**Background**

Small and mid-sized metal shops buy in their laser-cut blanks, because enclosed machines with pallet changers cost too much and take too much floor. They need an open, single-table fiber laser cutting machine for full-size sheet. It should sell at a middle price: cost matters, but not at the expense of cut accuracy. We plan 300 machines a year.

**Goals**

- Cut anywhere on a 1500 x 3000 mm sheet, with 3 kW of laser power.
- Carry a full sheet of 20 mm steel, 707 kg.
- Traverse at 30 m/min in both directions of the sheet, accelerate at 1 g, and position within ±0.05 mm.
- Pass over a 20 mm sheet with 60 mm to spare, so that tipped parts are not struck.
- Take sheets from one short end, at no more than 850 mm above the floor.
- Let one person clear slag and small parts from one long side.
- Run two shifts without daily greasing by hand.

**Constraints**

- Footprint at most 2.8 x 5.2 m; mass at most 5.5 t.
- Supply: three-phase 380 V with neutral, at most 18 kW. Chiller and blower have their own supply.
- Customer's services, all at the rear:
  - extraction pipe DN 200
  - nitrogen at 20 bar, oxygen up to 10 bar, air at 6 bar
  - the chiller's cold circuit on 19 mm hoses and its warm circuit for the optics on 10 mm hoses
- The machine stands inside an interlocked fence (Class 4 laser). The fence's gate switch and the stop button of a separate console must connect to it.
- Any stop must end the beam at once, and cut power to the axes after they have halted.
- Workshop air of 10 to 35 °C, with conductive dust, spatter and fume.

The designer's answer:

**What has to move**

The sheet weighs 1.5 x 3 x 0.02 m x 7850 = 707 kg. Moving it at 1 g takes 6.9 kN, and a table that travels its own length needs over 6 m of floor where 5.2 m is allowed. So the sheet lies still and a gantry crosses it. I estimate 270 kg for the gantry with its carriage, of which the carriage with Z unit is 65 kg.

One drive on one side would be cheaper. But 270 kg at 1 g, pulled 998 mm off centre, loads the front and the rear pair of guide blocks, 430 mm apart, with 2650 x 0.998 / 0.43 = 6.2 kN sideways each, and the far end lags. Both sides are therefore driven.

**A bed that need not be milled**

The bed is a grey-iron casting, 4560 x 2210 x 545 mm over its pads, with two ribbed channels under the rails and five cross members. The same drive forces would shake a welded frame of half the mass with twice the acceleration. At 300 a year a pattern is justified, and 5.5 t leaves room for iron.

Milling seats 3.7 m long needs a large portal mill. Instead the casting is stress relieved and drilled in jigs, and 8 mm of metal-filled epoxy is poured against ground masters. This forms the seats and datum shoulders of rails and racks. The beam gets the same in 6 mm.

**A light beam over a 2 m span**

The beam is a cored aluminium casting with 13 mm walls, about 193 x 227 mm in section: 10 200 mm² x 2.27 m gives about 60 kg. A steel tube of 200 x 200 x 5 is about as stiff and weighs 69 kg, before any plates for the rails are welded on. Under the 65 kg carriage at mid-span the beam sags 638 x 2000³ / (48 x 70 000 x 75 x 10⁶) = 0.02 mm. It stands on milled aluminium pedestals and 20 mm saddles, pinned once it is square.

**Racks for the long axes, a screw for the short one**

A 40 mm ball screw of 40 lead over 3.4 m, held fast at both ends, may turn at some 680 rpm before whirling is a risk. That is 27 m/min, too slow. Racks of module 2 have no such limit. A 30-tooth pinion behind a 10:1 planetary reducer moves 188.5 mm a turn, so 2000 rpm at the motor gives 37.7 m/min.

| Axis | Needed at 1 g, rotors included (estimate) | Rated / peak |
|---|---|---|
| Y, each side, carriage at that end | 2.8 kN | 2.28 / 6.84 kN |
| X | 1.6 kN | 1.52 / 4.56 kN |
| Z, lifting | 0.63 kN | 0.72 / 2.15 kN |

Y and X exceed their ratings only while accelerating. The Y reducer sees at most 6840 N x 0.03 m = 205 N m, against a peak rating of 280. Each reducer sits on a slotted plate, and a draw screw sets the mesh. Y runs on size 30 rails, X on size 25, Z on size 20.

Z has a 16 x 10 ball screw, 500 mm/s at 3000 rpm, and a brake, since the slide would otherwise drop.

**Stopping a gantry that runs away**

Limit switches trip 25 mm before the Y and X buffers. On X the controller then brakes the carriage: from full speed at 1 g this takes 0.628² / (2 x 9.81) = 20 mm, which leaves about 8 ms to react. A gantry that runs away may have no controller to brake it. Gantry and rotors then bring about 103 J into two dampers of 65 J each; with the carriage at one end, that side takes 285 x 0.628² / 2 = 56 J. The dampers are enough only with the drives off: at its rating, each would add 2280 x 0.016 = 36 J. So the Y switches act without the controller. When one opens, the interface board cuts both drives' torque, which takes them at most 20 ms of the 0.025 / 0.628 = 0.04 s before contact. It also opens the safety relay, which ends the beam. Until then the drives' own limit of 2000 rpm holds the speed. The gantry rolls into its dampers and is pushed back by hand; both the cut and the push are to be tested. A damper peaks near 2 x 65 / 0.016 = 8.1 kN, which puts 81 MPa of shear into the two 8 mm dowels of its steel block. The dowel holes are reamed through block and casting together.

**Sheet, slag and fume**

Fifty-two bare steel slats stand in slotted combs at 60 mm pitch, with tips at 740 mm. They burn away and lift out. Seventeen ball rollers on the front deck, in rows of nine and eight, stand 4 mm higher and take the incoming sheet.

The bed's cross members part the table into three zones. Sloping plates under each lead slag into a trolley that rolls out to the left. Drawing fume from the whole table would spread the blower's flow over three zones, so a duct runs under the left side with one air-driven gate per zone. Steel roofs, one per zone, shed slag off it.

**Electrics inside the footprint**

A cabinet 500 mm deep beside the machine would make it 3 m wide. The bed's fourth opening is free, so a welded bay hangs there with two gasketed compartments: laser source and water on one side, drives and switchgear on the other under slight fan pressure. Gas valves sit outside it in a vented drawer at the rear.

A stop opens both interlock channels of the source and shuts the gases at once. The contactors and the Z brake's supply drop 0.3 s later; the axes halt from full speed in 0.064 s at 1 g.

**Lines to a moving head**

Three energy chains in turn lead the lines to the head: fiber, water, gas and its control lead. Motor leads leave them on the way, and an oil tube joins them on the gantry. The fiber lies in the outermost layer, where it bends least. It should move at a radius of 200 mm, since a fiber that breaks at 3 kW can start a fire. The X chain's 188 mm and the layer's 12 give it that; a loop 16 mm smaller would give 184. The carriage roof stands 32 mm higher for the larger loop. A 7.94 mm steel bracket on the right saddle tows the Y chain, so the thin housing does not. Two pumps oil all twelve guide blocks, three racks and the ball nut.

**Sheet metal and milled parts**

Most covers are laser-cut, folded and powder-coated steel of 1.5 to 3 mm, which needs no tooling at 300 a year. Side panels are 2209 mm long, two a side, to suit a 3 m brake. Plates that carry guides are milled 6061. Rails, racks, reducers, motors, head, source and chains are bought.

**Assembly and service**

1. Pour the bed's seats; hang duct and slopes; fit rails, racks and stops.
2. Fit cladding, table and the bay, which is filled on a bench.
3. Fit saddles, bellows, pedestals and beam; square and pin the beam.
4. Fit carriage, drives and Z unit, then housings, chains and lines.
5. Close the covers, then add feet and trolleys.

The carriage housing's right side, the motor hoods and the Z cover come off singly.

**Check against the brief**

- Sheet area: met; 1510 x 3010 mm between limit switches.
- Laser power: met; 3 kW source and head.
- Load: met; 707 kg on some 50 slats is 14 kg each. A middle comb bears about 1.1 kN with its slats: 1100 x 1040 / 8 = 143 N m on 1900 mm³ below its slots is 75 MPa, against a yield of 235.
- Speed: met; 37.7 m/min on Y and X, for 30 asked.
- Acceleration: met on peak force, with estimated masses; to be tested.
- Positioning within ±0.05 mm: not met yet on Y in the warm; the rest is to be tested. At 35 °C the beam, 15 K warmer than at 20 °C, stretches X by about 1500 x 15 x (21.5 - 12) x 10⁻⁶ = 0.21 mm against a steel sheet. The controller therefore corrects X from a temperature sensor screwed into the beam; 1 K of error leaves 1500 x 1 x 9.5 x 10⁻⁶ = 0.014 mm. Rails and rack hold the beam back a little, so the factor is set by measuring in the warm. Y has no correction yet, though a steel sheet outgrows the iron bed by 3000 x 15 x (12 - 10.5) x 10⁻⁶ = 0.07 mm; it must get one. Rack pitch error and backlash need limits, and a sum with the rest.
- Clearance: met; the lowest screw heads under the beam pass 68 mm (60 asked) above a 20 mm sheet, and the raised nozzle 93 mm.
- Loading height: met; 744 mm at the rollers, below 850. If the loader lets go with the sheet's middle over a row, that row must bear all 707 kg. The rear row carries 8 x 120 = 960 kg, and 720 kg with two rollers idle; four rollers would carry only 480 kg. A front roller at its full 1177 N bends the deck between two posts with 1177 x 55 x 115 / 170 = 44 N m, about 172 MPa in a strip of 100 mm less the roller's hole of 32.5; the steel yields at 235. How evenly the rollers share a sheet is to be tested. The loader must hold the sheet until its middle is past the front row, or it tips out.
- Slag from one side: met in reach, as each trolley rolls out 2100 mm, clear of the bed; the pull of a full trolley is to be tested.
- No daily greasing: not shown yet; the pumps replace the grease gun, but the oil used a day must be worked out against their 0.5 L tanks, and the intervals tested.
- Footprint: met; about 2.5 x 4.7 m, of 2.8 x 5.2, with chain tray, handles and exhaust pipe, and the trolleys in.
- Mass: met; 4.5 t of 5.5.
- Supply: met; source 9.9, drives 5.3, Z 0.7 and controls 0.4 kW make about 16 of 18 kW.
- Services, fence and console: met in connections, all at the rear: DN 200 pipe, 40 bar gas fittings, 19 and 10 mm water fittings, two sockets. The gas hose still needs a pressure rating for 20 bar.
- Stops: to be tested; the circuit is laid out for it, except at the Y limit switches. These cut the Y drives while the gantry still rolls, so there the brief is not met; a gantry that runs away may have no controller to halt it first. This stays open: either the drives must be of a kind that brakes safely by itself, or the buyer must be asked to allow it.
- Dust and temperature: to be tested. At 35 °C the aluminium gantry outgrows the iron bed by about 0.4 mm across the rails, and the resin's bond in the warm is unproven. The side load on the Y blocks has to be worked out, and one side freed if it is too high; so has the heat in the closed bay.
- Price: not costed; quotes are needed before release.

Weak spots still open:

- Z has 3 mm between switch and buffer, where braking from full speed takes 13. Its rubber rings do not absorb a full-speed run, about 5.6 J. Z needs real dampers and more room to brake.
- The Y rails' 9 mm holes must match a jig over 3.6 m. A few beds in a hundred may need fitting, unless a tighter jig tolerance is worked out.
- The motor hoods may sway by some 5 mm; to be tested, and a stay added if they do.

design.py (build123d, millimetres) builds the pieces and their assembly, and ends with product, the parts list, where each made piece names the folder of its shop programs. Its other words: bodies: what moves as one, the first standing still; joins: how the copies of a body hold; joints: a tree, each at 0 in the pose drawn; loose: taken away before the rest moves; stops: copies that meet at the end of a range; couples: gears, screws, belts and cables; cables: drawn only; order: each copy with the way it comes from, and how far; show: about six seconds of the product at work; slings: cloth or cord fast to two bodies; carries: the load of its use; yearly: how many are made in a year; spec: the ratings, loads, sizes and flows of such a product; drives: what moves each axis; tools: tool points with their payload; unit: two parts of one bought reducer or screw; tolerances: datums, sizes and fits that matter, by piece. Part 1 of 5:

FILE: design.py
"""Fiber laser cutter for 1500 x 3000 sheet: cast-iron bed, twin-drive gantry, carriage, Z slide and autofocus head.

x runs across the bed, y from the front fascia to the rear, z up from the floor. A piece that a link has once is
drawn about that link's origin; pieces that repeat are drawn about their own seat.
"""

import math
from contextlib import contextmanager
from functools import cache
from itertools import pairwise

from build123d import *


UP, DOWN, LEFT, RIGHT, FRONT, REAR = (0, 0, 1), (0, 0, -1), (-1, 0, 0), (1, 0, 0), (0, -1, 0), (0, 1, 0)
BOTH = (-1, 1)


def row(count, pitch, middle=0.0):
    return [middle + (k - (count - 1) / 2) * pitch for k in range(count)]


def grid(us, vs):
    return [(u, v) for u in us for v in vs]


def spots(way, level, points):
    """Places on the face that looks this way at this level; points give the other two coordinates."""
    k = [abs(w) for w in way].index(1)
    return [Plane((*p[:k], level, *p[k:]), x_dir=REAR if k == 0 else RIGHT, z_dir=way).location for p in points]


def raised(places, height):
    return [p * Pos(0, 0, height) for p in places]


def on(hosts, places):
    return [h * p for h in hosts for p in places]


def behind(places, thickness):
    """The same holes, seen from the far face of a sheet."""
    return [p * Pos(0, 0, -thickness) * Rot(180, 0, 0) for p in places]


# Stock and standards
SKIN, PAN, PLATE, BAR, STRAP, HEAVY = 1.52, 1.9, 3.04, 4.76, 6.35, 7.94  # sheet gauges
BEND = {SKIN: 1.6, PAN: 2, PLATE: 3.2, BAR: 5, STRAP: 8, HEAVY: 10}  # inside radius of each gauge
PITCH = {3: 0.5, 4: 0.7, 5: 0.8, 6: 1, 8: 1.25, 10: 1.5, 12: 1, 20: 2.5, 24: 3}  # M12 is fine, for switches and lock nut
CLEAR = {3: 3.4, 4: 4.5, 5: 5.5, 6: 6.6, 8: 9, 10: 11}
SINK = {4: (8, 4.5), 5: (10, 5.5), 6: (11, 6.5), 8: (15, 9)}  # counterbores for ISO 4762 heads
CLINCH_HOLE, SMALL_CLINCH_HOLE, COUNTERSINK, DRAFT, ROOT, LEAD_IN, DOWEL = 6.4, 5.4, 13.6, 1, 2, 0.5, 8
DOWEL_ZONE = 0.02  # position of a pair of pin holes that the mill reams in one set-up
RAILS = {  # width, height, waist, hole pitch, screw, counterbore depth, block top, gap, block width, length, steel length, hole pitches, thread depth
    30: dict(w=28, h=26, waist=20.5, pitch=80, screw=8, sink=12, top=45, gap=6, wide=60, long=97.4, steel=70, holes=(40, 40), deep=10),
    25: dict(w=23, h=22, waist=16.6, pitch=60, screw=6, sink=9, top=40, gap=5.5, wide=48, long=84, steel=58, holes=(35, 35), deep=8),
    20: dict(w=20, h=17.5, waist=14.6, pitch=60, screw=5, sink=8.5, top=30, gap=4.6, wide=44, long=77.5, steel=50.5, holes=(36, 32), deep=6),
}

GANTRY_Y, CARRIAGE_X = 1990, -50  # the beam's front rail seat; the carriage's middle
X_END = 780
Y_RANGE, X_RANGE, Z_RANGE, FOCUS = (-1470, 1590), (-X_END - CARRIAGE_X, X_END - CARRIAGE_X), (-20, 106), 12  # from buffer to buffer
OVERTRAVEL, Z_OVERTRAVEL = 25, 3  # from each limit switch to its buffer; X brakes from full speed in 20 at 1 g, and Y's drives lose their torque on the way

# Seats of rails and racks
# In place of milled seats, resin, poured against ground masters, takes up the bow of bed and beam and forms seat and datum shoulder
RESIN, BEAM_RESIN, SHOULDER, RAIL_SHOULDER, RACK_SHOULDER = 8, 6, 7, 4, 6  # thickness on bed and beam; the shoulders' width and heights

# Cladding
LENGTH, HALF_WIDTH, CORNER, RETURN = 4640, 1130, 55, 108
MIDDLE = LENGTH / 2
HEM, HEM_HALF, LEDGE_Z, LEDGE, STRIP_Z = 112 - SKIN, 950, 425, 12, (427, 453)
STEP = ((580, LEDGE_Z), (750, 590))  # the white fascia steps up at the right
FLASH = ((470, STRIP_Z[1]), (615, STEP[1][1]))  # the joint strip widens beside the step
TRIM_X, CAP_Z, CAP_HEIGHT, CAP_BEVEL, GUARD_Z = HALF_WIDTH - LEDGE, 700, 20, 17, 688
PANEL = MIDDLE - RETURN - 3  # two panels a side, as the brake is 3000 long
PANEL_Y = row(2, PANEL + 2, MIDDLE)
PANEL_FIXINGS, PANEL_SCREW_X, TRIM_FLANGE = row(3, 940), 1083, 32
TRIM_HOLE = 7  # M6, ISO 273 coarse, for the long rows in side trims and rail guards
RELIEFS, RELIEF = row(2, 740), 2  # slots part the longest folds
STUD_Z, SIDE_STUDS, END_STUDS = 441, row(4, 680), row(5, 380, -280)
STUD_PLAY = 4  # slots let each trim be set this far up or down, to the height of its casting

# Bed: two channel members with ribs, five cross members
BED_HALF, BED_TOP, BED_LOW, BED_END, BED_DECK = 1105, 635, 112, 40, 28
WINDOW_HALF, CHANNEL_X, CROSS_LOW, CROSS_WIDE = 830, (863, 1063), 380, 40
ZONE = 1080
CROSS_Y, ZONE_Y = row(5, ZONE, MIDDLE), row(4, ZONE, MIDDLE)[:3]
RIB_Y, RIB, FOOT_RIB = row(9, ZONE / 2, MIDDLE), 32, 70
LIFTING_HOLES = grid(row(2, 1880), CROSS_Y[::4])  # for M24 eyebolts, in the end ribs
FOOT, FEET = (160, 185, 88), grid(row(2, 1950), CROSS_Y[::2])
FOOT_DECK, FOOT_BORE = 26, 20.5
LEVEL_FLATS, LEVEL_COLLAR, LEVEL_THREAD, LEVEL_PILOT, LEVEL_SPIGOT = 32, 12, 50, 20.2, FOOT_DECK + 2  # the screw turns in its foot
PORT_Y, PORT_Z, PORT_WIDE, PORT_HIGH, PORT_CORNER = 4210, 238, 130, 84, 20  # the lines leave the bay here

# Rack drives, alike on Y and X
MODULE, TEETH, RATIO, RACK = 2, 30, 10, 24
PITCH_R, TOOTH = MODULE * TEETH / 2, math.pi * MODULE
RACK_OFFSET = PITCH_R + RACK / 2 - MODULE  # pinion axis to the rack's middle
DRIVE_PLATE, REDUCER_LONG, SHAFT_LONG, PINION_WIDE, PILOT = 16, 115, 65, 25, 110
DRIVE_SLOTS, REDUCER_HOLES, MOTOR_HOLES = grid(row(2, 104), row(2, 168)), grid(row(2, 92), row(2, 92)), grid(row(2, 102.5), row(2, 102.5))
DRIVE_EDGE, DRAW_X, DRAW_BLOCK, DRAW_HOLES = 80, 100, (20, 40), row(2, 26)
Y_MOTOR, X_MOTOR, Z_MOTOR, PLUG = 135, 121, 128, (22, 82)
RACK_TEETH, RACK_HOLE, RACK_HOLE_Y = 260, 7, -3  # one length of rack; its holes (ISO 273 coarse) lie behind its middle
STOP, STOP_HOLES, BUFFER, BUFFER_Z = (56, 42, 38), ((16, 11), (-16, -11)), 33, 20  # the same block carries a buffer and strikes it
DOG, Y_DOG, Y_DOG_HOLES, SWITCH_LONG, SWITCH_GAP = (20, 20, 25), (16, 50), row(2, 30), 65, 2

# Y axis
Y_RAIL_X, Y_SEAT, Y_BLOCKS = 1060, 650, (0, 430)
SADDLE_Z, SADDLE, SADDLE_Y, SADDLE_IN = Y_SEAT + RAILS[30]["top"], 20, (-60, 500), 880
SADDLE_TOP = SADDLE_Z + SADDLE
Y_DRIVE, Y_RACK_LENGTHS = (968, 370), 2
Y_RACK_X, Y_RACK_Y, Y_RACK_SEAT = Y_DRIVE[0] + RACK_OFFSET, GANTRY_Y + Y_DRIVE[1] + 10 * TOOTH, SADDLE_Z - 30
Y_ENDS, Y_STOP_SEAT = [GANTRY_Y + y + end for y, end in zip(SADDLE_Y, Y_RANGE)], 652  # where the saddle meets its buffers
Y_RAIL, Y_RAIL_Y = 3660, GANTRY_Y + (sum(Y_BLOCKS) + sum(Y_RANGE)) / 2  # the blocks stay on it with the buffers crushed
Y_SWITCHES = ((906, 230), (930, 254))
Y_DOGS = [(x, GANTRY_Y + y + end + math.copysign(1, end) * (Y_DOG[1] / 2 - OVERTRAVEL)) for (x, y), end in zip(Y_SWITCHES, Y_RANGE)]  # a switch trips at its dog's edge
Y_BELLOWS_X, Y_BELLOWS_WIDE, Y_BELLOWS_Z = 987, 218, (643, 720)
PLEAT, PLEAT_OPEN = 18, 31  # a pleat's depth, and its length at full stretch; shut, each has 3 or more

# Table
SLAT_PITCH, SLAT_HALF, SLAT_Z, SLAT_TEETH, SLAT_TOOTH = 60, 835, (669, 740), 50, 20
SLAT_Y = row(54, SLAT_PITCH, ZONE_Y[1])[2:]
COMB_X, COMB_TOP, COMB_SLOT, COMB_FOOT = row(4, 500), 700, 25, 42
TABLE_X, TABLE_TOP, TABLE_GUARD = 865, 776, 1636
TABLE_GUARD_Y = row(2, TABLE_GUARD + 1, RETURN + 2.5 + TABLE_GUARD)
DECK_POST, CAP_POST, POST_FLATS, POST_STUD, STUD_TAP = 83.6, CAP_Z - SKIN - BED_TOP, 17, 14, 16
DECK_Y, DECK_TOP, DECK_LOW = (RETURN + 2, 285), BED_TOP + DECK_POST + BAR, 680
ROLLER_Y, ROLLER_BODY = (142, 220), 32
ROLLERS = grid(row(9, 170), ROLLER_Y[:1]) + grid(row(8, 170), ROLLER_Y[1:])  # either row bears a full sheet
DECK_POSTS, CAP_POSTS = grid(row(5, 170, -395) + row(5, 170, 395), ROLLER_Y[:1]), grid((-1040, -330, 330, 1040), [60])
LID_Y, LID_WIDE, LID_X, LID_Z = (3386, LENGTH - RETURN - 2), 858, 431, BED_TOP + PLATE + DECK_POST
LID_POSTS = grid(row(2, 560), (CROSS_Y[3] + 10, CROSS_Y[4]))

# Under the table
DUCT_X, DUCT_WIDE, DUCT_LOW, DUCT_LONG, DUCT_FLANGE, DUCT_LAP = -620, 220, 157, 2 * ZONE, 62, 25
SPIGOT, SPIGOT_WALL, SPIGOT_LONG = 199, 2, 220  # a DN 200 male end to EN 1506, 60 out of the fascia
DUCT_WALL, DUCT_Z = DUCT_X + DUCT_WIDE / 2, 267
DUCT_FIXINGS = grid(row(2, DUCT_WIDE + 2 * (DUCT_FLANGE - 12)), row(2, ZONE - 16))  # a hand with a driver passes beside the duct
GATE_Y, GATE, GATE_STROKE, CYLINDER_FEET = -260, (230, 150), 200, (79, 361)  # from the middle of a zone
HOPPER_HALF, HOPPER_LOW, HOPPER_TOP, HOPPER_SPREAD, HOPPER_HOLES = 828, 104, 18, 190, (-812, -400, 200, 800)
ROOF_X, ROOF_EAVE, ROOF_LONG = (-858, -770, -436), CROSS_LOW + 25, ZONE - CROSS_WIDE - 10  # a slag roof's edge, ridge and eave
SHIELD, SHIELD_X = (450, CROSS_WIDE + 8, 30), [x + 270 for x in COMB_X[:3]]
TRAY_X, TRAY_HALF, TRAY_Z, WHEEL, WHEEL_X = (-860, 860), 380, (20, 98), 80, row(2, 1560)
HANDLE_X, HANDLE_Z, HANDLE_LONG, HANDLE_D = -1192, 45, 150, 20

# Beam and its ends; y from the front rail seat
BEAM_HALF, BEAM_DEEP, BEAM_Z, BEAM_WALL, PAD = 1135, 205, (833, 1060), 13, BEAM_RESIN
FRONT_RAIL_Z, TOP_RAIL_Y, X_BLOCKS, X_RAIL = 900, 35, row(2, 144), 1840
X_SEAT = BEAM_Z[1] + PAD
CARRIAGE_Z = X_SEAT + RAILS[25]["top"]
X_DRIVE_Y, X_RACK_SEAT = 187, CARRIAGE_Z - 30
X_RACK_X, X_RACK_Y = CARRIAGE_X + 8 * TOOTH, X_DRIVE_Y - RACK_OFFSET
X_STOP_Y, X_STOP_SEAT = 87, BEAM_Z[1] + 3
X_SWITCHES = grid(row(2, 2 * (STOP[0] / 2 + BUFFER + OVERTRAVEL)), [X_STOP_Y])  # they trip over the stop blocks
BEAM_FLOOR, BEAM_WINDOWS = BEAM_Z[0] + BEAM_WALL, row(7, 240)
BEAM_FILLET = 5  # inside; the corners stay thin enough to be fed through the walls
SEAT_X, PEDESTAL_Y, PEDESTAL_TOP = 1000, (-28, 215), BEAM_Z[0] - BEAM_RESIN
PEDESTAL_IN, PEDESTAL_WALL = SADDLE_IN + 5, 14
SEAT_SCREWS = grid(row(2, 70), (55, 150))
SEAT_DOWELS, BEAM_DOWELS = grid(row(2, 70), [BEAM_DEEP / 2]), grid([0], (55, 150))  # under and on top of a pedestal
X_BELLOWS = ((-55, 852), (-55, 1065), (12, 1124), (235, 1124), (235, 1010))
X_BELLOWS_END, X_TAB_Y = 1109, (70, 120)
SIDE_X, HOOD_X, HOOD_BEVEL = 1150, (985, 1120), 35
HOOD = ((-75, 830), (-75, 1095), (-10, 1168), (260, 1168), (260, 1000))
MOTOR_HOOD = ((262, 1000), (525, 1000), (525, 797), (497, 797), (497, 739))
HOOD_TAB_Y, HOOD_TAB_Z, HOOD_TAB_SCREWS = 105, (750, 822), grid((120, 180), [805])  # a motor hood's inner side is screwed to the pedestal
SIDE_FOOT = ((470, 739), (470, 695), (385, 682), (-32, 682))
DOOR_Y, DOOR_Z, VENT_Z = (18, 191), (720, 1081), row(7, 17, 897)
DOOR_SCREWS = grid((32, 177), (805, 1066))
SIDE_SCREWS = grid((0, 235, 440), [SADDLE_Z + SADDLE / 2])
SHOE_Y, SHOE_Z, SHOE_IN, SHOE_SCREWS = -212, (702, 745), 872, grid(row(3, 105, 1012), [762])
OIL_X, TRAY_BRACKET_X = row(2, 1200), row(2, 600)

# Central lubrication
OILER, OILER_PORTS, OILER_HOLES, NIPPLE = (80, 18, 20), row(7, 8), grid(row(2, 68), [0]), 8
OIL_HOLE, DRIP_HOLE, SADDLE_OIL_Y = 14, 4.2, 245  # a hole for two tubes; a tube's end over a rack
CARRIAGE_OIL, X_DRIP = grid([0], (TOP_RAIL_Y, -29)), (112, X_RACK_Y + RACK / 2 - MODULE)

# Energy chains: section, centre-line radius, and where the runs lie
CHAIN, Z_CHAIN, SOCKET_WALL, SOCKET_GRIP, LINK = (113, 53), (93, 43), 3, 30, 56
SOCKET, Z_SOCKET, SOCKET_LONG, SIDE_SOCKET_LONG = (120, 60), (100, 50), 62, 42
Y_TRAY_X, Y_TRAY_WIDE, Y_TRAY_Z = 1217, 166, (190, 275)
BRACKET_WIDE, HEEL_X, TRAY_COVER_Y = 100, (837, 857), (2810, LENGTH - RETURN - 3)  # the tray bears a step
Y_CHAIN_Z, Y_CHAIN_R, Y_LOOP, Y_CHAIN_FIXED, Y_CHAIN_MOVING = Y_TRAY_Z[0] + PAN + SOCKET[1] / 2, 282, 1945, 2760, 705
ARM_Y, ARM_TOP = (285, 930), 1061
TOW_X, TOW_WIDE, TOW_FRONT, TOW_HOLES, TOW_BEND, TOW_SLOPE = 1122, 46, 400, (418, 482), 540, 20  # the bracket that tows the Y chain
TOW_TOP = Y_CHAIN_Z + 2 * Y_CHAIN_R - SOCKET[1] / 2
X_TRAY_Y, X_TRAY_Z, X_TRAY_HOLE = (290, 490), (MOTOR_HOOD[0][1], 1062), (1020, 452, 180, 52)
X_TRAY_HALF = 895  # beyond this, its ends come off and free the Y drives
X_CHAIN_Y, X_CHAIN_Z, X_CHAIN_R, X_LOOP, X_CHAIN_FIXED = 360, X_TRAY_Z[0] + SKIN + SOCKET[1] / 2, 188, -435, 60  # the fiber, a layer farther out, moves at 200
X_CHAIN_TOP, X_CHAIN_MOVING = X_CHAIN_Z + 2 * X_CHAIN_R, -12  # it ends inside the housing
CHAIN_HOOD, CHAIN_DIP = CHAIN[0] + 3 + 2 * PLATE, 45  # at the far left the chain dips by this much in the housing's wall
FIBER_R = 100  # the least radius of the fiber where it lies still
Z_CHAIN_Y, Z_CHAIN_R, Z_LOOP, Z_CHAIN_MOVING = 10, 200, 1617, 1557

# Carriage and Z unit; x from the carriage's middle
HOUSING_HALF, HOUSING_TOP, HOUSING_REAR, HOUSING_LOW = 130, 1477, 609, 1156
CHEEK = ((-160, HOUSING_TOP), (-202, 1453), (-243, 1238), (-212, 858))
INNER_HALF, CARRIAGE, CARRIAGE_REAR = HOUSING_HALF - SKIN, 20, 262
CARRIAGE_TOP = CARRIAGE_Z + CARRIAGE
BASE_BACK, BASE, BASE_Z = -RAILS[25]["top"], 20, (860, 1297)
BASE_FACE = BASE_BACK - BASE
BASE_SCREWS = grid((-108, -25, 25, 108), [CARRIAGE_Z + CARRIAGE / 2])
HOUSING_SCREWS = [(BASE_BACK - BASE / 2, 1153), (BASE_BACK - BASE / 2, 1245), (250, CARRIAGE_Z + CARRIAGE / 2)]
ROOF_SCREWS = [(40, HOUSING_TOP - 15), (500, HOUSING_TOP - 15), (HOUSING_REAR - 15, 1240)]  # the right side comes off
HORN_X, HORN_WIDE, HORN_TOP = 106, 30, HOUSING_TOP - SKIN  # two horns of the Z base hold the roof against sway
Z_RAIL_X, Z_RAIL, Z_RAIL_Z, Z_BLOCKS, RISER = X_BLOCKS, 360, 1060, (940, 1085), 30
SLIDE_BACK, SLIDE, SLIDE_Z = BASE_FACE - RAILS[20]["top"] - RISER, 15, (845, 1185)
SLIDE_FACE = SLIDE_BACK - SLIDE
SCREW_Y, LEAD, NUT_TOP, NUT_LONG, NUT_FLANGE, NUT_SEAT, RING = -87, 10, 1101, 57, 10, 40, 10
BLOCK_HIGH, BLOCK_LIP, BLOCK_DEEP, BLOCK_HOLES, CAP_HOLES = 20.8, 5, 54, row(2, 54), grid(row(2, 34), row(2, 34))
UPPER_BLOCK, LOWER_BLOCK = NUT_TOP + Z_RANGE[1] + RING, NUT_TOP - NUT_LONG + Z_RANGE[0] - RING  # the faces toward the nut
NUT_HOLES = [(19 * math.cos(math.radians(a)), 19 * math.sin(math.radians(a))) for a in (0, 45, 135, 180, 225, 315)]
NUT_SEAT_SCREWS = grid(row(2, 52), row(2, 20, NUT_TOP - NUT_FLANGE - NUT_SEAT / 2))
MOTOR_PLATE, MOTOR_PLATE_SCREWS, Z_MOTOR_HOLES = 12, grid(row(2, 76), [BASE_BACK - BASE / 2]), grid(row(2, 49.5), row(2, 49.5))
Z_DOG = (102, 1170)
Z_SWITCHES = [(Z_DOG[0], Z_DOG[1] + end + math.copysign(DOG[0] / 2 - Z_OVERTRAVEL, end)) for end in Z_RANGE]
Z_DATUM = grid([Z_RAIL_X[0] - (RAILS[20]["w"] + DOWEL) / 2], row(3, 120, Z_RAIL_Z))  # the left rail lies against three pins
SLIDE_OIL, NUT_OIL = grid(row(2, 208), [sum(Z_BLOCKS) / 2]), (-43, NUT_TOP - NUT_FLANGE / 2)
NOZZLE_Z, OPTICAL_AXIS, HEAD_HOLES = 750, 75.5, grid(row(2, 100), (111, 188))
COVER_HALF, COVER_FRONT, COVER_REAR, COVER_CORNER, COVER_Z, COVER_MOUTH, COVER_SLOPE = 118, -290, -119, 20, (860, 1597), 922, 1558
COVER_SCREWS, CLEAT_SCREWS, CLEAT = grid(row(2, 206), [882]), grid(row(2, 100), [-266]), (150, 34, 25)  # reached from the front and from above
LID_LEG, LID_LOW, LID_SCREWS = 150, 1135, grid(row(2, 100), (1148, 1173))  # the lid stays on the slide when the cover comes off

# Bay: two sealed compartments on one pan, the laser source left and the electrics right
PAN_HALF, PAN_Y, PAN_LOW = 740, (CROSS_Y[3] + 24, CROSS_Y[4] - 24), 400
PAN_FLOOR, FIBER_Z, DRAIN = PAN_LOW + PLATE, 510, (-190, 4300)
ROOM, ROOM_X, RIM, GASKET = (696, 966), 385, 22, (15, 8)
RIM_Z = LID_Z - 0.7 * GASKET[1]  # the lid squeezes the foam by 30 %
ENTRIES = {"Chain": (620, PORT_Y), "Service": (160, 4320), "Source": (-110, 3600), "Water": (-110, 4215)}  # all lines come through the floor
FAN, FAN_DEEP, FAN_FLANGE, FAN_HOLES, FILTER = 120, 38, 5, grid(row(2, 105), row(2, 105)), 12
VENTS = ((620, 3560), (430, 4330))  # the fan's inlet, and the outlet
BAY = {  # middle and size of each unit
    "Laser source": ([(-470, 3935)], (482, 860, 140)),
    "Servo drive": (grid(row(3, 110, 220), [3590]), (85, 180, 170)),
    "Z servo drive": ([(430, 3590)], (55, 150, 170)),
    "Motion controller": ([(560, 3800)], (200, 120, 45)),
    "Height controller": ([(330, 3990)], (130, 100, 50)),
    "Safety relay": ([(500, 3990)], (90, 95, 115)),
    "Power supply": ([(110, 3850)], (115, 215, 50)),
    "Main breaker": ([(90, 4160)], (54, 80, 75)),
    "Drive breaker": ([(420, 4160)], (54, 80, 75)),
    "Control breaker": ([(215, 4010), (500, 4160)], (36, 80, 75)),
    "Contactor": ([(200, 4160), (310, 4160)], (56, 77, 86)),
}
BOARD, BOARD_AT, BOARD_HOLES, STANDOFF = (200, 100, 1.6), (300, 3800), grid(row(3, 95), row(2, 90)), 10

# Gas panel: a vented drawer in the rear fascia, outside the bay
GAS_X, GAS_WIDE, GAS_DEEP, GAS_Z, GAS_LAP, VALVE_Y, GAS_INLET_Z = 580, 300, 160, (165, 385), 30, 4545, 340
GAS_SCREWS = grid(row(2, GAS_WIDE + 36, GAS_X), (200, 350))
VALVES = {
    "Damper valves": ([(465, VALVE_Y)], (66, 70, 55)),
    "Oxygen stop valve": ([(540, VALVE_Y)], (40, 60, 85)),
    "Oxygen valve": ([(615, VALVE_Y)], (50, 50, 100)),
    "Nitrogen valve": ([(695, VALVE_Y)], (40, 60, 85)),
}
GAS_INLETS = {name: VALVES[name][0][0][0] for name in ("Damper valves", "Oxygen stop valve", "Nitrogen valve")}  # air, oxygen, nitrogen
UNITS = {**BAY, **VALVES}

# Inlets in the rear fascia, and controls in the trims
INLET_Z, MAINS_X, NETWORK_X, SIGNAL_X = 300, 90, 170, row(3, 50, 280)  # fence, console, chiller
WATER_X, HEAD_WATER_X = row(2, 55, -110), row(2, 35, 797)  # the chiller's cold circuit for the source, and its warm one for the optics
INLETS = {"Mains inlet": (32, [MAINS_X]), "Network socket": (22, [NETWORK_X]), "Signal socket": (22, SIGNAL_X), "Water fitting": (32, WATER_X), "Bulkhead fitting": (16, HEAD_WATER_X)}
CONTROL_Z, ISOLATOR_X, ISOLATOR, CONTROL_DEEP = 565, 105, (60, 75), 47
CONTROLS = {"Stop button": -260, "Key switch": 200, "Emission lamp": 260}
FRONT_STOP = (85, 667)  # a second stop button, round the right-hand corner of the loading end


# ---------------------------------------------------------------- features

def block(xs, ys, zs, mode=Mode.ADD):
    with Locations((sum(xs) / 2, sum(ys) / 2, sum(zs) / 2)):
        Box(*(abs(b - a) for a, b in (xs, ys, zs)), mode=mode)


def rod(d, low, high, places=(Pos(),), mode=Mode.ADD):
    with Locations(*raised(places, (low + high) / 2)):
        Cylinder(d / 2, abs(high - low), mode=mode)


def bore(places, d, depth):
    rod(d, -depth, 0, places, Mode.SUBTRACT)


def tap(places, d, depth):
    """A blind thread, with the core hole two pitches deeper."""
    bore(places, round(d - PITCH[d] + 0.01, 1), depth + 2 * PITCH[d])
    bore(places, d, depth)


def pointed_tap(places, d, depth):
    """The same, with the point that a 118 degree drill leaves."""
    core, low = round(d - PITCH[d] + 0.01, 1) / 2, depth + 2 * PITCH[d]
    with BuildPart() as hole:
        revolve(outline(along(), [(0, 0), (d / 2, 0), (d / 2, -depth), (core, -depth), (core, -low), (0, -low - core / math.tan(math.radians(59)))]), Axis.Z)
    add(on(places, [hole.part]), mode=Mode.SUBTRACT)


def fitted(places, d, depth):
    """A bore that locates, with its lead-in."""
    bore(places, d, depth)
    with Locations(*raised(places, -LEAD_IN / 2)):
        Cone(d / 2, d / 2 + LEAD_IN, LEAD_IN, mode=Mode.SUBTRACT)


def sink(places, d, depth):
    bore(places, CLEAR[d], depth)
    bore(places, *SINK[d])


def sunk(places, d):
    """Where the heads bear in counterbores."""
    return raised(places, -SINK[d][1])


def outline(plane, corners, rounds=None):
    with BuildSketch(plane) as sketch:
        with BuildLine():
            Polyline(*corners, close=True)
        make_face()
        for corner, radius in (rounds or {}).items():
            fillet(sketch.vertices().sort_by_distance((*corner, 0))[0], radius)
    return sketch.sketch


def rounded(plane, us, vs, radius):
    with BuildSketch(plane) as sketch:
        with Locations((sum(us) / 2, sum(vs) / 2)):
            RectangleRounded(abs(us[1] - us[0]), abs(vs[1] - vs[0]), radius)
    return sketch.sketch


def span(middle, size):
    return (middle - size / 2, middle + size / 2)


def across(x=0.0):
    """The (y, z) plane at x."""
    return Plane.YZ.offset(x)


def along(y=0.0):
    """The (x, z) plane at y."""
    return Plane.XZ.offset(-y)


def level(z=0.0):
    return Plane.XY.offset(z)


def inset(corners, distance):
    """The line that runs at this distance to the left of the corners."""
    points = [Vector(*c) for c in corners]
    normals = [Vector(a.Y - b.Y, b.X - a.X).normalized() for a, b in pairwise(points)]
    moved = [p + (m + n) * (distance / (1 + m.dot(n))) for p, m, n in zip(points, [normals[0], *normals], [*normals, normals[-1]])]
    return [(p.X, p.Y) for p in moved]


def folded(plane, corners, t, radius=None):
    """The section of a bent sheet: corners of one face, with the metal to their left (t > 0) or right (t < 0)."""
    radius, other, rounds = radius or BEND[abs(t)], inset(corners, t), {}
    for a, b, c, twin in zip(corners, corners[1:], corners[2:], other[1:]):
        outside = ((b[0] - a[0]) * (c[1] - b[1]) - (b[1] - a[1]) * (c[0] - b[0])) * t > 0
        rounds[b], rounds[twin] = radius + abs(t) * outside, radius + abs(t) * (not outside)
    return outline(plane, [*corners, *other[::-1]], rounds)


def flange(a, b, out, inward, t, long, angle=90, flare=(0, 0)):
    """Bends a flange off the edge a-b of a sheet's outer face."""
    a, b, out, inward = Vector(a), Vector(b), Vector(out).normalized(), Vector(inward).normalized()
    way = (b - a).normalized()
    hinge = Axis(a + inward * (BEND[t] + t), out.cross(inward))
    edge = Face(Wire.make_polygon([a, b, b + inward * t, a + inward * t]))
    revolve(edge, hinge, angle)
    leg = Face(Wire.make_polygon([a, b, b + out * long + way * flare[1], a + out * long - way * flare[0]]))
    extrude(leg.rotate(hinge, angle), amount=t, dir=inward.rotate(Axis((0, 0, 0), hinge.direction), angle))


def knee(t):
    """The outside radius of a bend."""
    return BEND[t] + t


def window(plane, us, vs, radius=5, depth=8):
    extrude(rounded(plane, us, vs, radius), amount=depth, both=True, mode=Mode.SUBTRACT)


def relieve(section, us, vs):
    for at in RELIEFS:
        extrude(outline(section(at), [(us[0], vs[0]), (us[1], vs[0]), (us[1], vs[1]), (us[0], vs[1])]), amount=RELIEF / 2, both=True, mode=Mode.SUBTRACT)


def drafted(z0, z1, xs, ys, radius, taper=DRAFT, blend=0):
    """A body with draft, from its outline at z0 to z1; it narrows on the way unless taper is negative."""
    with BuildPart() as body:
        block(xs, ys, (z0, z1))
        draft(body.faces().filter_by(lambda face: abs(face.normal_at().Z) < 0.5), Plane((0, 0, z0), z_dir=(0, 0, z1 - z0)), taper)
        sharp = body.part.solid()
        fillet(body.edges().filter_by(lambda edge: abs(edge.tangent_at().Z) > 0.5), radius)
        if blend:
            add(sharp.fillet(blend, min(sharp.faces(), key=lambda face: abs(face.center().Z - z0)).edges()), mode=Mode.INTERSECT)
    return body.part


def pad(long, ys, top, root):
    """A cast pad, in the frame of what it carries."""
    return drafted(top, root, span(0, long), ys, 4, -3 * DRAFT)


def pad_roots(casting, z):
    """The edges where pads rise from the face at this level."""
    face = casting.faces().filter_by_position(Axis.Z, *span(z, 0.1)).sort_by(SortBy.AREA)[-1]
    rising = [f for f in casting.faces() if (f.center().Z - z) * face.normal_at().Z > 0.1]
    return [edge for f in rising for edge in f.edges().filter_by_position(Axis.Z, *span(z, 0.1))]


def rail_holes(size, length):
    return row(int((length - 16) // RAILS[size]["pitch"]) + 1, RAILS[size]["pitch"])


def block_holes(size):
    return grid(*(row(2, pitch) for pitch in RAILS[size]["holes"]))


def rack_holes(lengths):
    return grid(row(lengths * RACK_TEETH // 20, 20 * TOOTH), [RACK_HOLE_Y])


def rack_dowels(lengths):
    """Each length is pinned near both its ends."""
    return grid([x + u for x in row(lengths, RACK_TEETH * TOOTH) for u in row(2, (RACK_TEETH - 40) * TOOTH)], [RACK_HOLE_Y])


def seat_width(wide):
    """From the back of the datum shoulder to the open edge, for a rail or rack this wide."""
    return (-wide / 2 - SHOULDER, wide / 2 + 1)


def flat(points, z=0.0):
    return spots(UP, z, points)


def unit_holes(size):
    return [(0, y) for y in row(2, size[1] + 20)] if size[0] < 300 else grid(row(2, size[0] - 60), row(2, size[1] + 20))


# ---------------------------------------------------------------- where the repeated pieces sit

TURN = Rot(0, 0, 180)
SIDES = [Pos(0, y, 0) * turn for turn in (Rot(), TURN) for y in PANEL_Y]  # right front, right rear, left front, left rear
ENDS = [Pos(), Pos(0, LENGTH, 0) * TURN]
Y_RAIL_AT = [Pos(s * Y_RAIL_X, Y_RAIL_Y, Y_SEAT) * Rot(0, 0, -s * 90) for s in BOTH]
Y_RACK_AT = [Pos(s * Y_RACK_X, Y_RACK_Y, Y_RACK_SEAT) * Rot(0, 0, s * 90) for s in BOTH]
Y_STOP_AT = [Pos(s * Y_DRIVE[0], y + e * (BUFFER + STOP[0] / 2), Y_STOP_SEAT) * Rot(0, 0, -e * 90) for s in BOTH for e, y in zip(BOTH, Y_ENDS)]
Y_STRIKER_AT = {s: [Plane((s * Y_DRIVE[0], y - e * STOP[0] / 2, SADDLE_Z), (0, -e, 0), DOWN).location for e, y in zip(BOTH, SADDLE_Y)] for s in BOTH}
COMB_AT = [Pos(x, y, BED_TOP) for x, y in grid(COMB_X, ZONE_Y)]
TABLE_GUARD_AT = [Pos(0, y, 0) * turn for turn in (Rot(), TURN) for y in TABLE_GUARD_Y]
HOPPER_AT = [Pos(0, y, CROSS_LOW) for y in CROSS_Y[:4]]
ROOF_AT = [Pos(0, y, 0) for y in ZONE_Y]
DUCT_AT = [Pos(DUCT_X, y, 0) for y in row(4, ZONE, MIDDLE)]
LID_AT = [Pos(s * LID_X, 0, LID_Z + PLATE) for s in BOTH]
ROOM_AT = [Pos(s * ROOM_X, sum(PAN_Y) / 2, 0) for s in BOTH]
Y_BELLOWS_AT = [Pos(s * Y_BELLOWS_X, GANTRY_Y + y, 0) * turn for y, turn in zip(SADDLE_Y, (TURN, Rot())) for s in BOTH]
Y_BELLOWS_LONG = (GANTRY_Y + SADDLE_Y[0] - RETURN - 2, LENGTH - RETURN - 2 - GANTRY_Y - SADDLE_Y[1])
X_RAIL_AT = [Pos(0, TOP_RAIL_Y, X_SEAT), Pos(0, 0, FRONT_RAIL_Z) * Rot(90, 0, 0)]
X_RACK_AT = [Pos(X_RACK_X, X_RACK_Y, X_RACK_SEAT)]
X_STOP_AT = [Pos(s * (X_END + BUFFER + STOP[0]), X_STOP_Y, X_STOP_SEAT) * Rot(0, 0, 90 + s * 90) for s in BOTH]
X_STRIKER_AT = spots(DOWN, CARRIAGE_Z, [(0, X_STOP_Y)])
X_BLOCK_AT = on(X_RAIL_AT, [Pos(x, 0, 0) * turn for x, turn in zip(X_BLOCKS, (Rot(), TURN))])  # the oil nipples face each other
Y_DRIVE_AT = {s: Pos(s * Y_DRIVE[0], Y_DRIVE[1], SADDLE_TOP) * Rot(0, 0, 90 - s * 90) for s in BOTH}
X_DRIVE_AT = Pos(0, X_DRIVE_Y, CARRIAGE_TOP) * Rot(0, 0, -90)
Z_RAIL_AT = [Plane((x, BASE_FACE, Z_RAIL_Z), x_dir=UP, z_dir=FRONT).location for x in Z_RAIL_X]
Z_BLOCK_AT = on(Z_RAIL_AT, [Pos(z - Z_RAIL_Z, 0, 0) * turn for z, turn in zip(Z_BLOCKS, (Rot(), TURN))])
BEARING_BLOCK_AT = [Pos(0, SCREW_Y, UPPER_BLOCK), Pos(0, SCREW_Y, LOWER_BLOCK) * Rot(0, 180, 0)]
HEAD_AT = Pos(0, SLIDE_FACE - OPTICAL_AXIS, NOZZLE_Z)
SADDLE_OILER_AT = {s: Pos(s * 1115, 290, SADDLE_TOP) * Rot(0, 0, 90) for s in BOTH}
CARRIAGE_OILER_AT = spots(REAR, BASE_BACK, [(0, 1200)])[0]
SLIDE_OILER_AT = Plane((SLIDE_OIL[0][0], SLIDE_FACE, 1115), UP, FRONT).location

# Hole patterns that two pieces share
Y_RAIL_SCREWS = on(Y_RAIL_AT, flat(grid(rail_holes(30, Y_RAIL), [0])))
Y_RACK_SCREWS, Y_RACK_DOWELS = (on(Y_RACK_AT, flat(holes(Y_RACK_LENGTHS))) for holes in (rack_holes, rack_dowels))
X_RAIL_SCREWS = on(X_RAIL_AT, flat(grid(rail_holes(25, X_RAIL), [0])))
X_RACK_SCREWS, X_RACK_DOWELS = (on(X_RACK_AT, flat(holes(1))) for holes in (rack_holes, rack_dowels))
Z_RAIL_SCREWS = on(Z_RAIL_AT, flat(grid(rail_holes(20, Z_RAIL), [0])))
STOP_SCREWS, STOP_DOWELS = flat(STOP_HOLES), flat([(x, -y) for x, y in STOP_HOLES])
Y_DOG_SCREWS, OILER_SCREWS = flat(grid([0], Y_DOG_HOLES)), flat(OILER_HOLES)
DRAW_SCREWS = flat(grid([DRAW_X], DRAW_HOLES))
TRIM_SCREWS = flat(grid([TRIM_X - TRIM_FLANGE + 8], row(4, 690)), BED_TOP)
BRACKET_SCREWS = spots(DOWN, BED_LOW, grid([PANEL_SCREW_X], row(2, 60)))
PANEL_SCREWS = on([Pos(0, y, 0) for y in PANEL_FIXINGS], BRACKET_SCREWS)
TONGUE_SCREWS = spots(DOWN, BED_LOW, grid(row(2, 1700), [CROSS_Y[0]]))
TABLE_GUARD_SCREWS = flat(grid([TABLE_X + 16], row(3, 760)), BED_TOP)
COMB_SCREWS = flat(grid([26], row(2, ZONE - 22)))
HOPPER_SCREWS = spots(DOWN, 0, grid(HOPPER_HOLES, [0]))
SLAG_ROOF_SCREWS = flat(grid([ROOF_X[0] + 11], row(3, 420)), BED_TOP)
DUCT_SCREWS = spots(DOWN, CROSS_LOW, DUCT_FIXINGS)
POST_SEATS = on(ENDS, flat(CAP_POSTS, BED_TOP)) + flat(DECK_POSTS + [(s * LID_X + x, y) for s in BOTH for x, y in LID_POSTS], BED_TOP)
Y_TAB_SCREWS = flat(grid(row(2, 150), [-11]), SADDLE_TOP)
Y_FOOT_SCREWS = [at * p for at, long in zip(Y_BELLOWS_AT, sorted(Y_BELLOWS_LONG * 2)) for p in flat(grid(row(2, 80), [long + 13]), BED_TOP)]
X_TAB_SCREWS = flat(grid(row(2, 2 * HOUSING_HALF - 28), X_TAB_Y), CARRIAGE_TOP)
X_FOOT_SCREWS = flat(grid(row(2, 2 * X_BELLOWS_END + 26), (70, 135)), BEAM_Z[1])
LEDGE_SCREWS = spots(DOWN, BEAM_Z[0], grid(row(5, 410), [45]))
REAR_SCREWS = {x: spots(REAR, BEAM_DEEP, grid(row(2, pitch, x), [FRONT_RAIL_Z])) for xs, pitch in ((OIL_X, 130), (TRAY_BRACKET_X, 28)) for x in xs}
X_TRAY_SCREWS = flat(grid(TRAY_BRACKET_X, (432, 472)), X_TRAY_Z[0])
BEAM_SENSOR_AT = spots(REAR, BEAM_DEEP, [(450, FRONT_RAIL_Z)])
HOOD_SCREWS, HOOD_SIDE_SCREWS = grid((905, 1129), [330]), grid((300, 430), [940])
TOW_SCREWS = flat(grid([TOW_X], TOW_HOLES), SADDLE_TOP)
Y_TRAY_SCREWS = flat(grid(row(2, 80, Y_TRAY_X), [0]), Y_TRAY_Z[0])
TRAY_COVER_SCREWS = spots(RIGHT, Y_TRAY_X + Y_TRAY_WIDE / 2, grid(row(4, 540, sum(TRAY_COVER_Y) / 2), [Y_TRAY_Z[1] - 17]))
BAY_SCREWS, VALVE_SCREWS = (flat([(x + u, y + v) for places, size in units.values() for x, y in places for u, v in unit_holes(size)], z)
                            for units, z in ((BAY, PAN_FLOOR), (VALVES, GAS_Z[0] + PAN)))
VENT_SCREWS = on(flat(VENTS, PAN_FLOOR), flat(FAN_HOLES))
PAN_EARTHS, BED_EARTHS = flat(grid((-190, 280, 250), [4380]), PAN_FLOOR), spots(DOWN, CROSS_LOW, grid((40, 0), [CROSS_Y[4]]))  # on bare spots
LID_EARTH, FASCIA_EARTH = spots(DOWN, 0, [(0, 4380)]), spots(REAR, 0, [(-20, INLET_Z)])
ROLLER_SCREWS = flat(grid(row(2, 52), [0]))
SIDE_STUD_AT = spots(LEFT, TRIM_X + SKIN, grid(SIDE_STUDS, [STUD_Z]))
END_STUD_AT = [spots(REAR, LEDGE - SKIN, grid(xs, [STUD_Z])) for xs in (END_STUDS, row(5, 500))]


def mirrored(points, side):
    return [(side * x, y) for x, y in points]


def seat_holes(points, side, z):
    return flat([(side * SEAT_X + x, y) for x, y in points], z)


def y_block_screws(side):
    return flat([(side * Y_RAIL_X + u, y + v) for y in Y_BLOCKS for u, v in block_holes(30)], SADDLE_TOP)


def chain_hood_screws():
    return flat(grid([X_CHAIN_MOVING + SOCKET_GRIP / 2], row(2, SOCKET[0] - 24, X_CHAIN_Y)), X_CHAIN_TOP + CHAIN[1] / 2 + 0.5 + PLATE)


def cylinder_screws(zone):
    return spots(RIGHT, DUCT_WALL, [(zone + y, DUCT_Z - 30) for y in CYLINDER_FEET])


def socket_holes(size):
    """In a socket's own frame: its mouth lies at z = 0, and the chain enters from above."""
    return spots(REAR, size[1] / 2, grid(row(2, size[0] - 24), [-SOCKET_GRIP / 2]))


Y_SOCKETS = [Plane((Y_TRAY_X, Y_CHAIN_FIXED, Y_CHAIN_Z), RIGHT, FRONT).location, Plane((Y_TRAY_X, Y_CHAIN_MOVING, Y_CHAIN_Z + 2 * Y_CHAIN_R), RIGHT, FRONT).location]
X_SOCKET = Plane((X_CHAIN_FIXED, X_CHAIN_Y, X_CHAIN_Z), FRONT, LEFT).location
Z_SOCKETS = [Pos(0, Z_CHAIN_Y + Z_CHAIN_R, HOUSING_TOP + SOCKET_LONG), Pos(0, Z_CHAIN_Y - Z_CHAIN_R, Z_CHAIN_MOVING)]


# ---------------------------------------------------------------- bed

def bed_casting():
    """The bed as it leaves the sand."""
    slab = BED_TOP - BED_DECK
    ends = (RIB_Y[0] - FOOT_RIB / 2, RIB_Y[-1] + FOOT_RIB / 2)
    ribs = [(y, FOOT_RIB if y in CROSS_Y[::2] else RIB) for y in RIB_Y]
    lean = BED_DECK * math.tan(math.radians(DRAFT))
    with BuildPart() as bed:
        add(drafted(BED_TOP, slab, (-BED_HALF, BED_HALF), (BED_END, LENGTH - BED_END), 25))
        add(drafted(slab, BED_LOW, (lean + 1 - BED_HALF, BED_HALF - lean - 1), ends, 22))
        add([drafted(BED_TOP, BED_LOW, (-WINDOW_HALF, WINDOW_HALF), (a + CROSS_WIDE / 2, b - CROSS_WIDE / 2), 20, -DRAFT) for a, b in pairwise(CROSS_Y)], mode=Mode.SUBTRACT)
        add(drafted(CROSS_LOW, BED_LOW, (-WINDOW_HALF - 5, WINDOW_HALF + 5), (0, LENGTH), 20, -DRAFT), mode=Mode.SUBTRACT)
        add([drafted(slab, BED_LOW, sorted(s * x for x in CHANNEL_X), (a + p / 2, b - q / 2), 22, -DRAFT, 10)
             for s in BOTH for (a, p), (b, q) in pairwise(ribs)], mode=Mode.SUBTRACT)
        add(drafted(PORT_Z + PORT_HIGH / 2 + 10, BED_LOW, (WINDOW_HALF - 50, BED_HALF + 50), span(PORT_Y, PORT_WIDE + 20), 20, -2 * DRAFT, 15), mode=Mode.SUBTRACT)
        add(on(Y_RAIL_AT, [pad(Y_RAIL + 10, seat_width(RAILS[30]["w"]), -RESIN, BED_TOP - Y_SEAT)]))
        add(on(Y_RACK_AT, [pad(Y_RACK_LENGTHS * RACK_TEETH * TOOTH + 10, seat_width(RACK), -RESIN, BED_TOP - Y_RACK_SEAT)]))
        add(on(Y_STOP_AT, [pad(STOP[0] + 4, span(0, STOP[1] + 4), 0, BED_TOP - Y_STOP_SEAT)]))
        fillet(pad_roots(bed.part, BED_TOP), ROOT)
    return bed.part


def make_bed():
    with BuildPart() as bed:
        add(bed_casting())
        pointed_tap(raised(Y_RAIL_SCREWS, -RESIN), 8, 23)
        pointed_tap(raised(Y_RACK_SCREWS, -RESIN), 6, 19)
        fitted(raised(Y_RACK_DOWELS, -RESIN) + on(Y_STOP_AT, STOP_DOWELS), DOWEL, 16)
        pointed_tap(POST_SEATS, 8, 17)
        pointed_tap(on(Y_STOP_AT, STOP_SCREWS) + on(SIDES, PANEL_SCREWS), 8, 21)
        pointed_tap(on(flat(Y_DOGS, BED_TOP), Y_DOG_SCREWS) + on(SIDES, TRIM_SCREWS) + on(ENDS, TONGUE_SCREWS) + on(TABLE_GUARD_AT, TABLE_GUARD_SCREWS) + on(COMB_AT, COMB_SCREWS)
                    + on(HOPPER_AT, HOPPER_SCREWS) + on(ROOF_AT, SLAG_ROOF_SCREWS) + on(DUCT_AT, DUCT_SCREWS) + Y_FOOT_SCREWS, 6, 17)
        pointed_tap(BED_EARTHS, 5, 11)
        pointed_tap(spots(DOWN, BED_LOW, FEET), 20, LEVEL_THREAD)
        pointed_tap(flat(LIFTING_HOLES, BED_TOP), 24, 45)
    return bed.part


def foot_casting():
    with BuildPart() as foot:
        add(drafted(FOOT[2], 0, span(0, FOOT[0]), span(0, FOOT[1]), 5))
        add(drafted(FOOT[2] - FOOT_DECK, 0, span(0, FOOT[0] - 44), span(0, FOOT[1] - 44), 16, -2 * DRAFT, 8), mode=Mode.SUBTRACT)
    return foot.part


def make_foot():
    with BuildPart() as foot:
        add(foot_casting())
        fitted(flat([(0, 0)], FOOT[2]), FOOT_BORE, FOOT_DECK)
    return foot.part


def hex_stud(flats, body, d, stud):
    """A hexagon from z = 0 up, with a threaded stud below it."""
    relief = d - 1.4 * PITCH[d]
    with BuildPart() as part:
        with BuildSketch():
            RegularPolygon(flats / 2, 6, major_radius=False)
        extrude(amount=body)
        rod(relief, -2 * PITCH[d], 0)
        revolve(outline(along(), [(0, -stud), (relief / 2, -stud), (d / 2, (d - relief) / 2 - stud), (d / 2, -2 * PITCH[d]), (0, -2 * PITCH[d])]), Axis.Z)
    return part.part


def make_levelling_screw():
    with BuildPart() as screw:
        add(hex_stud(LEVEL_FLATS, LEVEL_COLLAR, 20, LEVEL_THREAD))
        rod(LEVEL_PILOT, LEVEL_COLLAR, LEVEL_COLLAR + LEVEL_SPIGOT)
        chamfer(screw.edges().sort_by(Axis.Z)[-1], 1)
        tap(flat([(0, 0)], LEVEL_COLLAR + LEVEL_SPIGOT), 8, STUD_TAP)
    return screw.part


def post(height):
    with BuildPart() as part:
        add(hex_stud(POST_FLATS, height, 8, POST_STUD))
        tap(flat([(0, 0)], height), 6, STUD_TAP)
    return part.part


def make_deck_post():
    return post(DECK_POST)


def make_cap_post():
    return post(CAP_POST)

def make_stop_block():
    with BuildPart() as stop:
        extrude(rounded(level(), span(0, STOP[0]), span(0, STOP[1]), 2), amount=STOP[2])
        sink(raised(STOP_SCREWS, STOP[2]), 8, STOP[2])
        fitted(raised(STOP_DOWELS, STOP[2]), DOWEL, STOP[2])  # through, to guide the reamer into bed or beam
        tap(spots(RIGHT, STOP[0] / 2, [(0, BUFFER_Z)]), 6, 20)
    return stop.part


def striker_seat(places, thickness):
    """What a plate needs to carry stop blocks."""
    bore(on(places, STOP_SCREWS), 8, thickness)
    fitted(on(places, STOP_DOWELS), DOWEL, 12)


def make_y_dog():
    """Long enough to hold its switch open until the buffers are crushed."""
    with BuildPart() as dog:
        block(span(0, Y_DOG[0]), span(0, Y_DOG[1]), (0, DOG[2]))
        sink(raised(Y_DOG_SCREWS, DOG[2]), 6, DOG[2])
    return dog.part


def make_switch_dog():
    with BuildPart() as dog:
        block(span(0, DOG[0]), span(0, DOG[1]), (0, DOG[2]))
        sink(flat([(0, 0)], DOG[2]), 6, DOG[2])
    return dog.part


# ---------------------------------------------------------------- table

def make_slat():
    pitch, (low, tip) = 2 * SLAT_HALF / SLAT_TEETH, SLAT_Z
    root, notch = tip - low - SLAT_TOOTH, COMB_TOP - COMB_SLOT - low
    teeth = [p for x in row(SLAT_TEETH, pitch) for p in ((x - pitch / 2, root), (x - 1, tip - low), (x + 1, tip - low))]
    with BuildPart() as slat:
        with BuildSketch(along()):
            Polygon((SLAT_HALF, 0), (SLAT_HALF, root), *teeth[::-1], (-SLAT_HALF, 0), align=None)
            with Locations(*grid(COMB_X, [0])):
                Rectangle(BAR + 0.6, 2 * notch, mode=Mode.SUBTRACT)
        extrude(amount=PLATE / 2, both=True)
    return slat.part


def make_slat_comb():
    high = COMB_TOP - BED_TOP
    with BuildPart() as comb:
        extrude(folded(along(), [(-BAR / 2, high), (-BAR / 2, 0), (COMB_FOOT, 0)], BAR), amount=ZONE / 2 - 0.5, both=True)
        with Locations(*[(0, y, high) for y in row(ZONE // SLAT_PITCH, SLAT_PITCH)]):
            Box(2 * BAR, PLATE + 0.5, 2 * COMB_SLOT, mode=Mode.SUBTRACT)
        bore(raised(COMB_SCREWS, BAR), CLEAR[6], BAR)
    return comb.part


def make_table_guard():
    with BuildPart() as guard:
        extrude(folded(along(), [(TABLE_X - 25, TABLE_TOP), (TABLE_X, TABLE_TOP), (TABLE_X, BED_TOP + PLATE), (TABLE_X + 27, BED_TOP + PLATE)], -PLATE), amount=TABLE_GUARD / 2, both=True)
        bore(raised(TABLE_GUARD_SCREWS, PLATE), CLEAR[6], PLATE)
    return guard.part


def make_front_deck():
    """A post stands beside each front roller; the rear flange rests on the combs."""
    with BuildPart() as deck:
        extrude(folded(across(), [(DECK_Y[0], DECK_TOP), (DECK_Y[1], DECK_TOP), (DECK_Y[1], DECK_LOW)], -BAR), amount=TABLE_X - 4, both=True)
        for x in COMB_X:
            window(along(DECK_Y[1]), span(x, BAR + 4), (DECK_LOW - 10, COMB_TOP), 1.5)
        bore(flat(DECK_POSTS, DECK_TOP), CLEAR[6], BAR)
        bore(flat(ROLLERS, DECK_TOP), ROLLER_BODY + 0.5, BAR)
        bore(on(flat(ROLLERS, DECK_TOP), ROLLER_SCREWS), CLINCH_HOLE, BAR)
    return deck.part


def make_cross_shield():
    """Lies loose on a cross member, between two combs, and is burnt in its place."""
    (long, wide, deep), half = SHIELD, SHIELD[1] / 2
    with BuildPart() as shield:
        extrude(folded(across(), [(-half, -deep), (-half, 0), (half, 0), (half, -deep)], PLATE), amount=long / 2, both=True)
    return shield.part


def make_bay_lid():
    """Shuts a compartment on its gasket. Its front wall keeps spatter off the foam, and is slotted for the combs."""
    half, k, deep = LID_WIDE / 2, knee(PLATE), LID_AT[0].position.Z - BED_TOP - 10
    front = LID_Y[0] + k
    with BuildPart() as lid:
        extrude(folded(along(front), [(-half, -30), (-half, 0), (half, 0), (half, -30)], -PLATE), amount=LID_Y[1] - front, dir=REAR)
        flange((k + 1 - half, front, 0), (half - k - 1, front, 0), FRONT, DOWN, PLATE, deep - k)
        for x in COMB_X[2:]:
            for s in BOTH:
                window(along(LID_Y[0]), span(s * (x - LID_X), 9), (-deep - 10, COMB_TOP - BED_TOP - 8 - deep), 2)
        bore(flat(LID_POSTS), CLEAR[6], PLATE)
        bore(behind(LID_EARTH, 0), 5, PLATE)
    return lid.part


def make_bay_pan():
    (front, rear), top = PAN_Y, BED_TOP
    with BuildPart() as pan:
        extrude(folded(across(), [(CROSS_Y[3] + 1, top), (front, top), (front, PAN_LOW), (rear, PAN_LOW), (rear, top), (CROSS_Y[4] + 15, top)], PLATE), amount=PAN_HALF, both=True)
        bore(raised(POST_SEATS[-8:], PLATE), CLEAR[8], PLATE)
        bore(BAY_SCREWS + PAN_EARTHS, CLINCH_HOLE, PLATE)
        bore(on([Pos(*BOARD_AT)], flat(BOARD_HOLES, PAN_FLOOR)), 4.2, PLATE)
        bore(VENT_SCREWS, SMALL_CLINCH_HOLE, PLATE)
        bore(flat([DRAIN], PAN_FLOOR), 10, PLATE)  # a leak at the source runs out here
        for x, y in ENTRIES.values():
            window(level(PAN_LOW), span(x, PORT_HIGH), span(y, PORT_WIDE), PORT_CORNER)
        for (x, y), u in grid(VENTS, row(9, 12)):  # guards under the filters
            window(level(PAN_LOW), span(x + u, 7), span(y, 2 * math.sqrt(56**2 - u**2)), 3)
    return pan.part


def bay_wall(long):
    """x = 0 is its inner face. It is welded to the pan and its neighbours all along, and its rim carries the gasket."""
    with BuildPart() as wall:
        extrude(folded(along(), [(0, PAN_FLOOR), (0, RIM_Z), (RIM, RIM_Z)], -PAN), amount=long / 2, both=True)
    return wall.part


def make_bay_wall():
    return bay_wall(ROOM[1] + 2 * RIM)


def make_bay_end_wall():
    return bay_wall(ROOM[0])


def make_gas_panel():
    (low, top), face = GAS_Z, LENGTH + PAN
    with BuildPart() as panel:
        extrude(folded(across(GAS_X), [(face, top), (face, low), (LENGTH - GAS_DEEP, low)], -PAN), amount=GAS_WIDE / 2 + 4, both=True)
        block(span(GAS_X, GAS_WIDE + 2 * GAS_LAP), (LENGTH, face), (low + 14, top))
        for x, z in grid(row(3, 90, GAS_X), row(5, 17, 240)):
            window(along(LENGTH), span(x, 70), span(z, 7), 3, 3)
        bore(spots(REAR, face, grid(GAS_INLETS.values(), [GAS_INLET_Z])), 16.5, PAN)
        bore(spots(REAR, face, GAS_SCREWS), CLEAR[5], PAN)
        bore(VALVE_SCREWS, CLINCH_HOLE, PAN)
    return panel.part


# ---------------------------------------------------------------- cladding

def ledge_section(face, way):
    """A lower panel's top: in over the ledge, then up behind the trim. way: 1 if inward is the rising coordinate."""
    tab = face + way * (LEDGE + SKIN)
    return [(face, LEDGE_Z), (tab, LEDGE_Z), (tab, STRIP_Z[1])]


def side_panel(port):
    with BuildPart() as panel:
        extrude(folded(along(), [(PANEL_SCREW_X - 13, HEM), (HALF_WIDTH, HEM), *ledge_section(HALF_WIDTH, -1)], SKIN), amount=PANEL / 2, both=True)
        bore(raised(PANEL_SCREWS, SKIN), CLEAR[8], SKIN)
        bore(raised(SIDE_STUD_AT, 3 * SKIN), 5, SKIN)
        for x, z in ((HALF_WIDTH, HEM), (HALF_WIDTH, LEDGE_Z), (TRIM_X - SKIN, LEDGE_Z)):
            relieve(along, span(x, 9), span(z, 9))
        if port:
            window(across(HALF_WIDTH), span(PORT_Y - PANEL_Y[1], PORT_WIDE), span(PORT_Z, PORT_HIGH), PORT_CORNER)
    return panel.part


def make_side_panel():
    return side_panel(False)


def make_ported_panel():
    return side_panel(True)


def stud_slots(studs):
    for at in studs:
        window(Plane(at), span(0, 5), span(0, 5 + 2 * STUD_PLAY), 2)


def make_side_trim():
    with BuildPart() as trim:
        extrude(folded(along(), [(TRIM_X, STRIP_Z[0] + STUD_PLAY), (TRIM_X, BED_TOP + SKIN), (TRIM_X - TRIM_FLANGE, BED_TOP + SKIN)], SKIN), amount=PANEL / 2, both=True)
        bore(raised(TRIM_SCREWS, SKIN), TRIM_HOLE, SKIN)
        stud_slots(SIDE_STUD_AT)
    return trim.part


def make_side_strip():
    with BuildPart() as strip:
        block((TRIM_X, TRIM_X + SKIN), span(0, PANEL + 1), STRIP_Z)
        bore(raised(SIDE_STUD_AT, SKIN), 4, SKIN)
    return strip.part


def make_rail_guard():
    low = BED_TOP + SKIN
    with BuildPart() as guard:
        extrude(folded(along(), [(TRIM_X - TRIM_FLANGE, low), (TRIM_X, low), (TRIM_X, GUARD_Z), (TRIM_X - 17, GUARD_Z)], SKIN), amount=PANEL / 2, both=True)
        bore(raised(TRIM_SCREWS, 2 * SKIN), TRIM_HOLE, SKIN)
        for z in (low, GUARD_Z):
            relieve(along, span(TRIM_X, 10), span(z, 10))
    return guard.part


def wrap(back, low, high, right=True):
    """A sheet round an end of the bed, this far behind the white face."""
    x = HALF_WIDTH - back
    corners = [(-x, RETURN), (-x, back), (x, back), (x, RETURN)][:4 if right else 3]
    extrude(folded(level(low), corners, SKIN, CORNER - back - SKIN), amount=high - low, dir=UP)
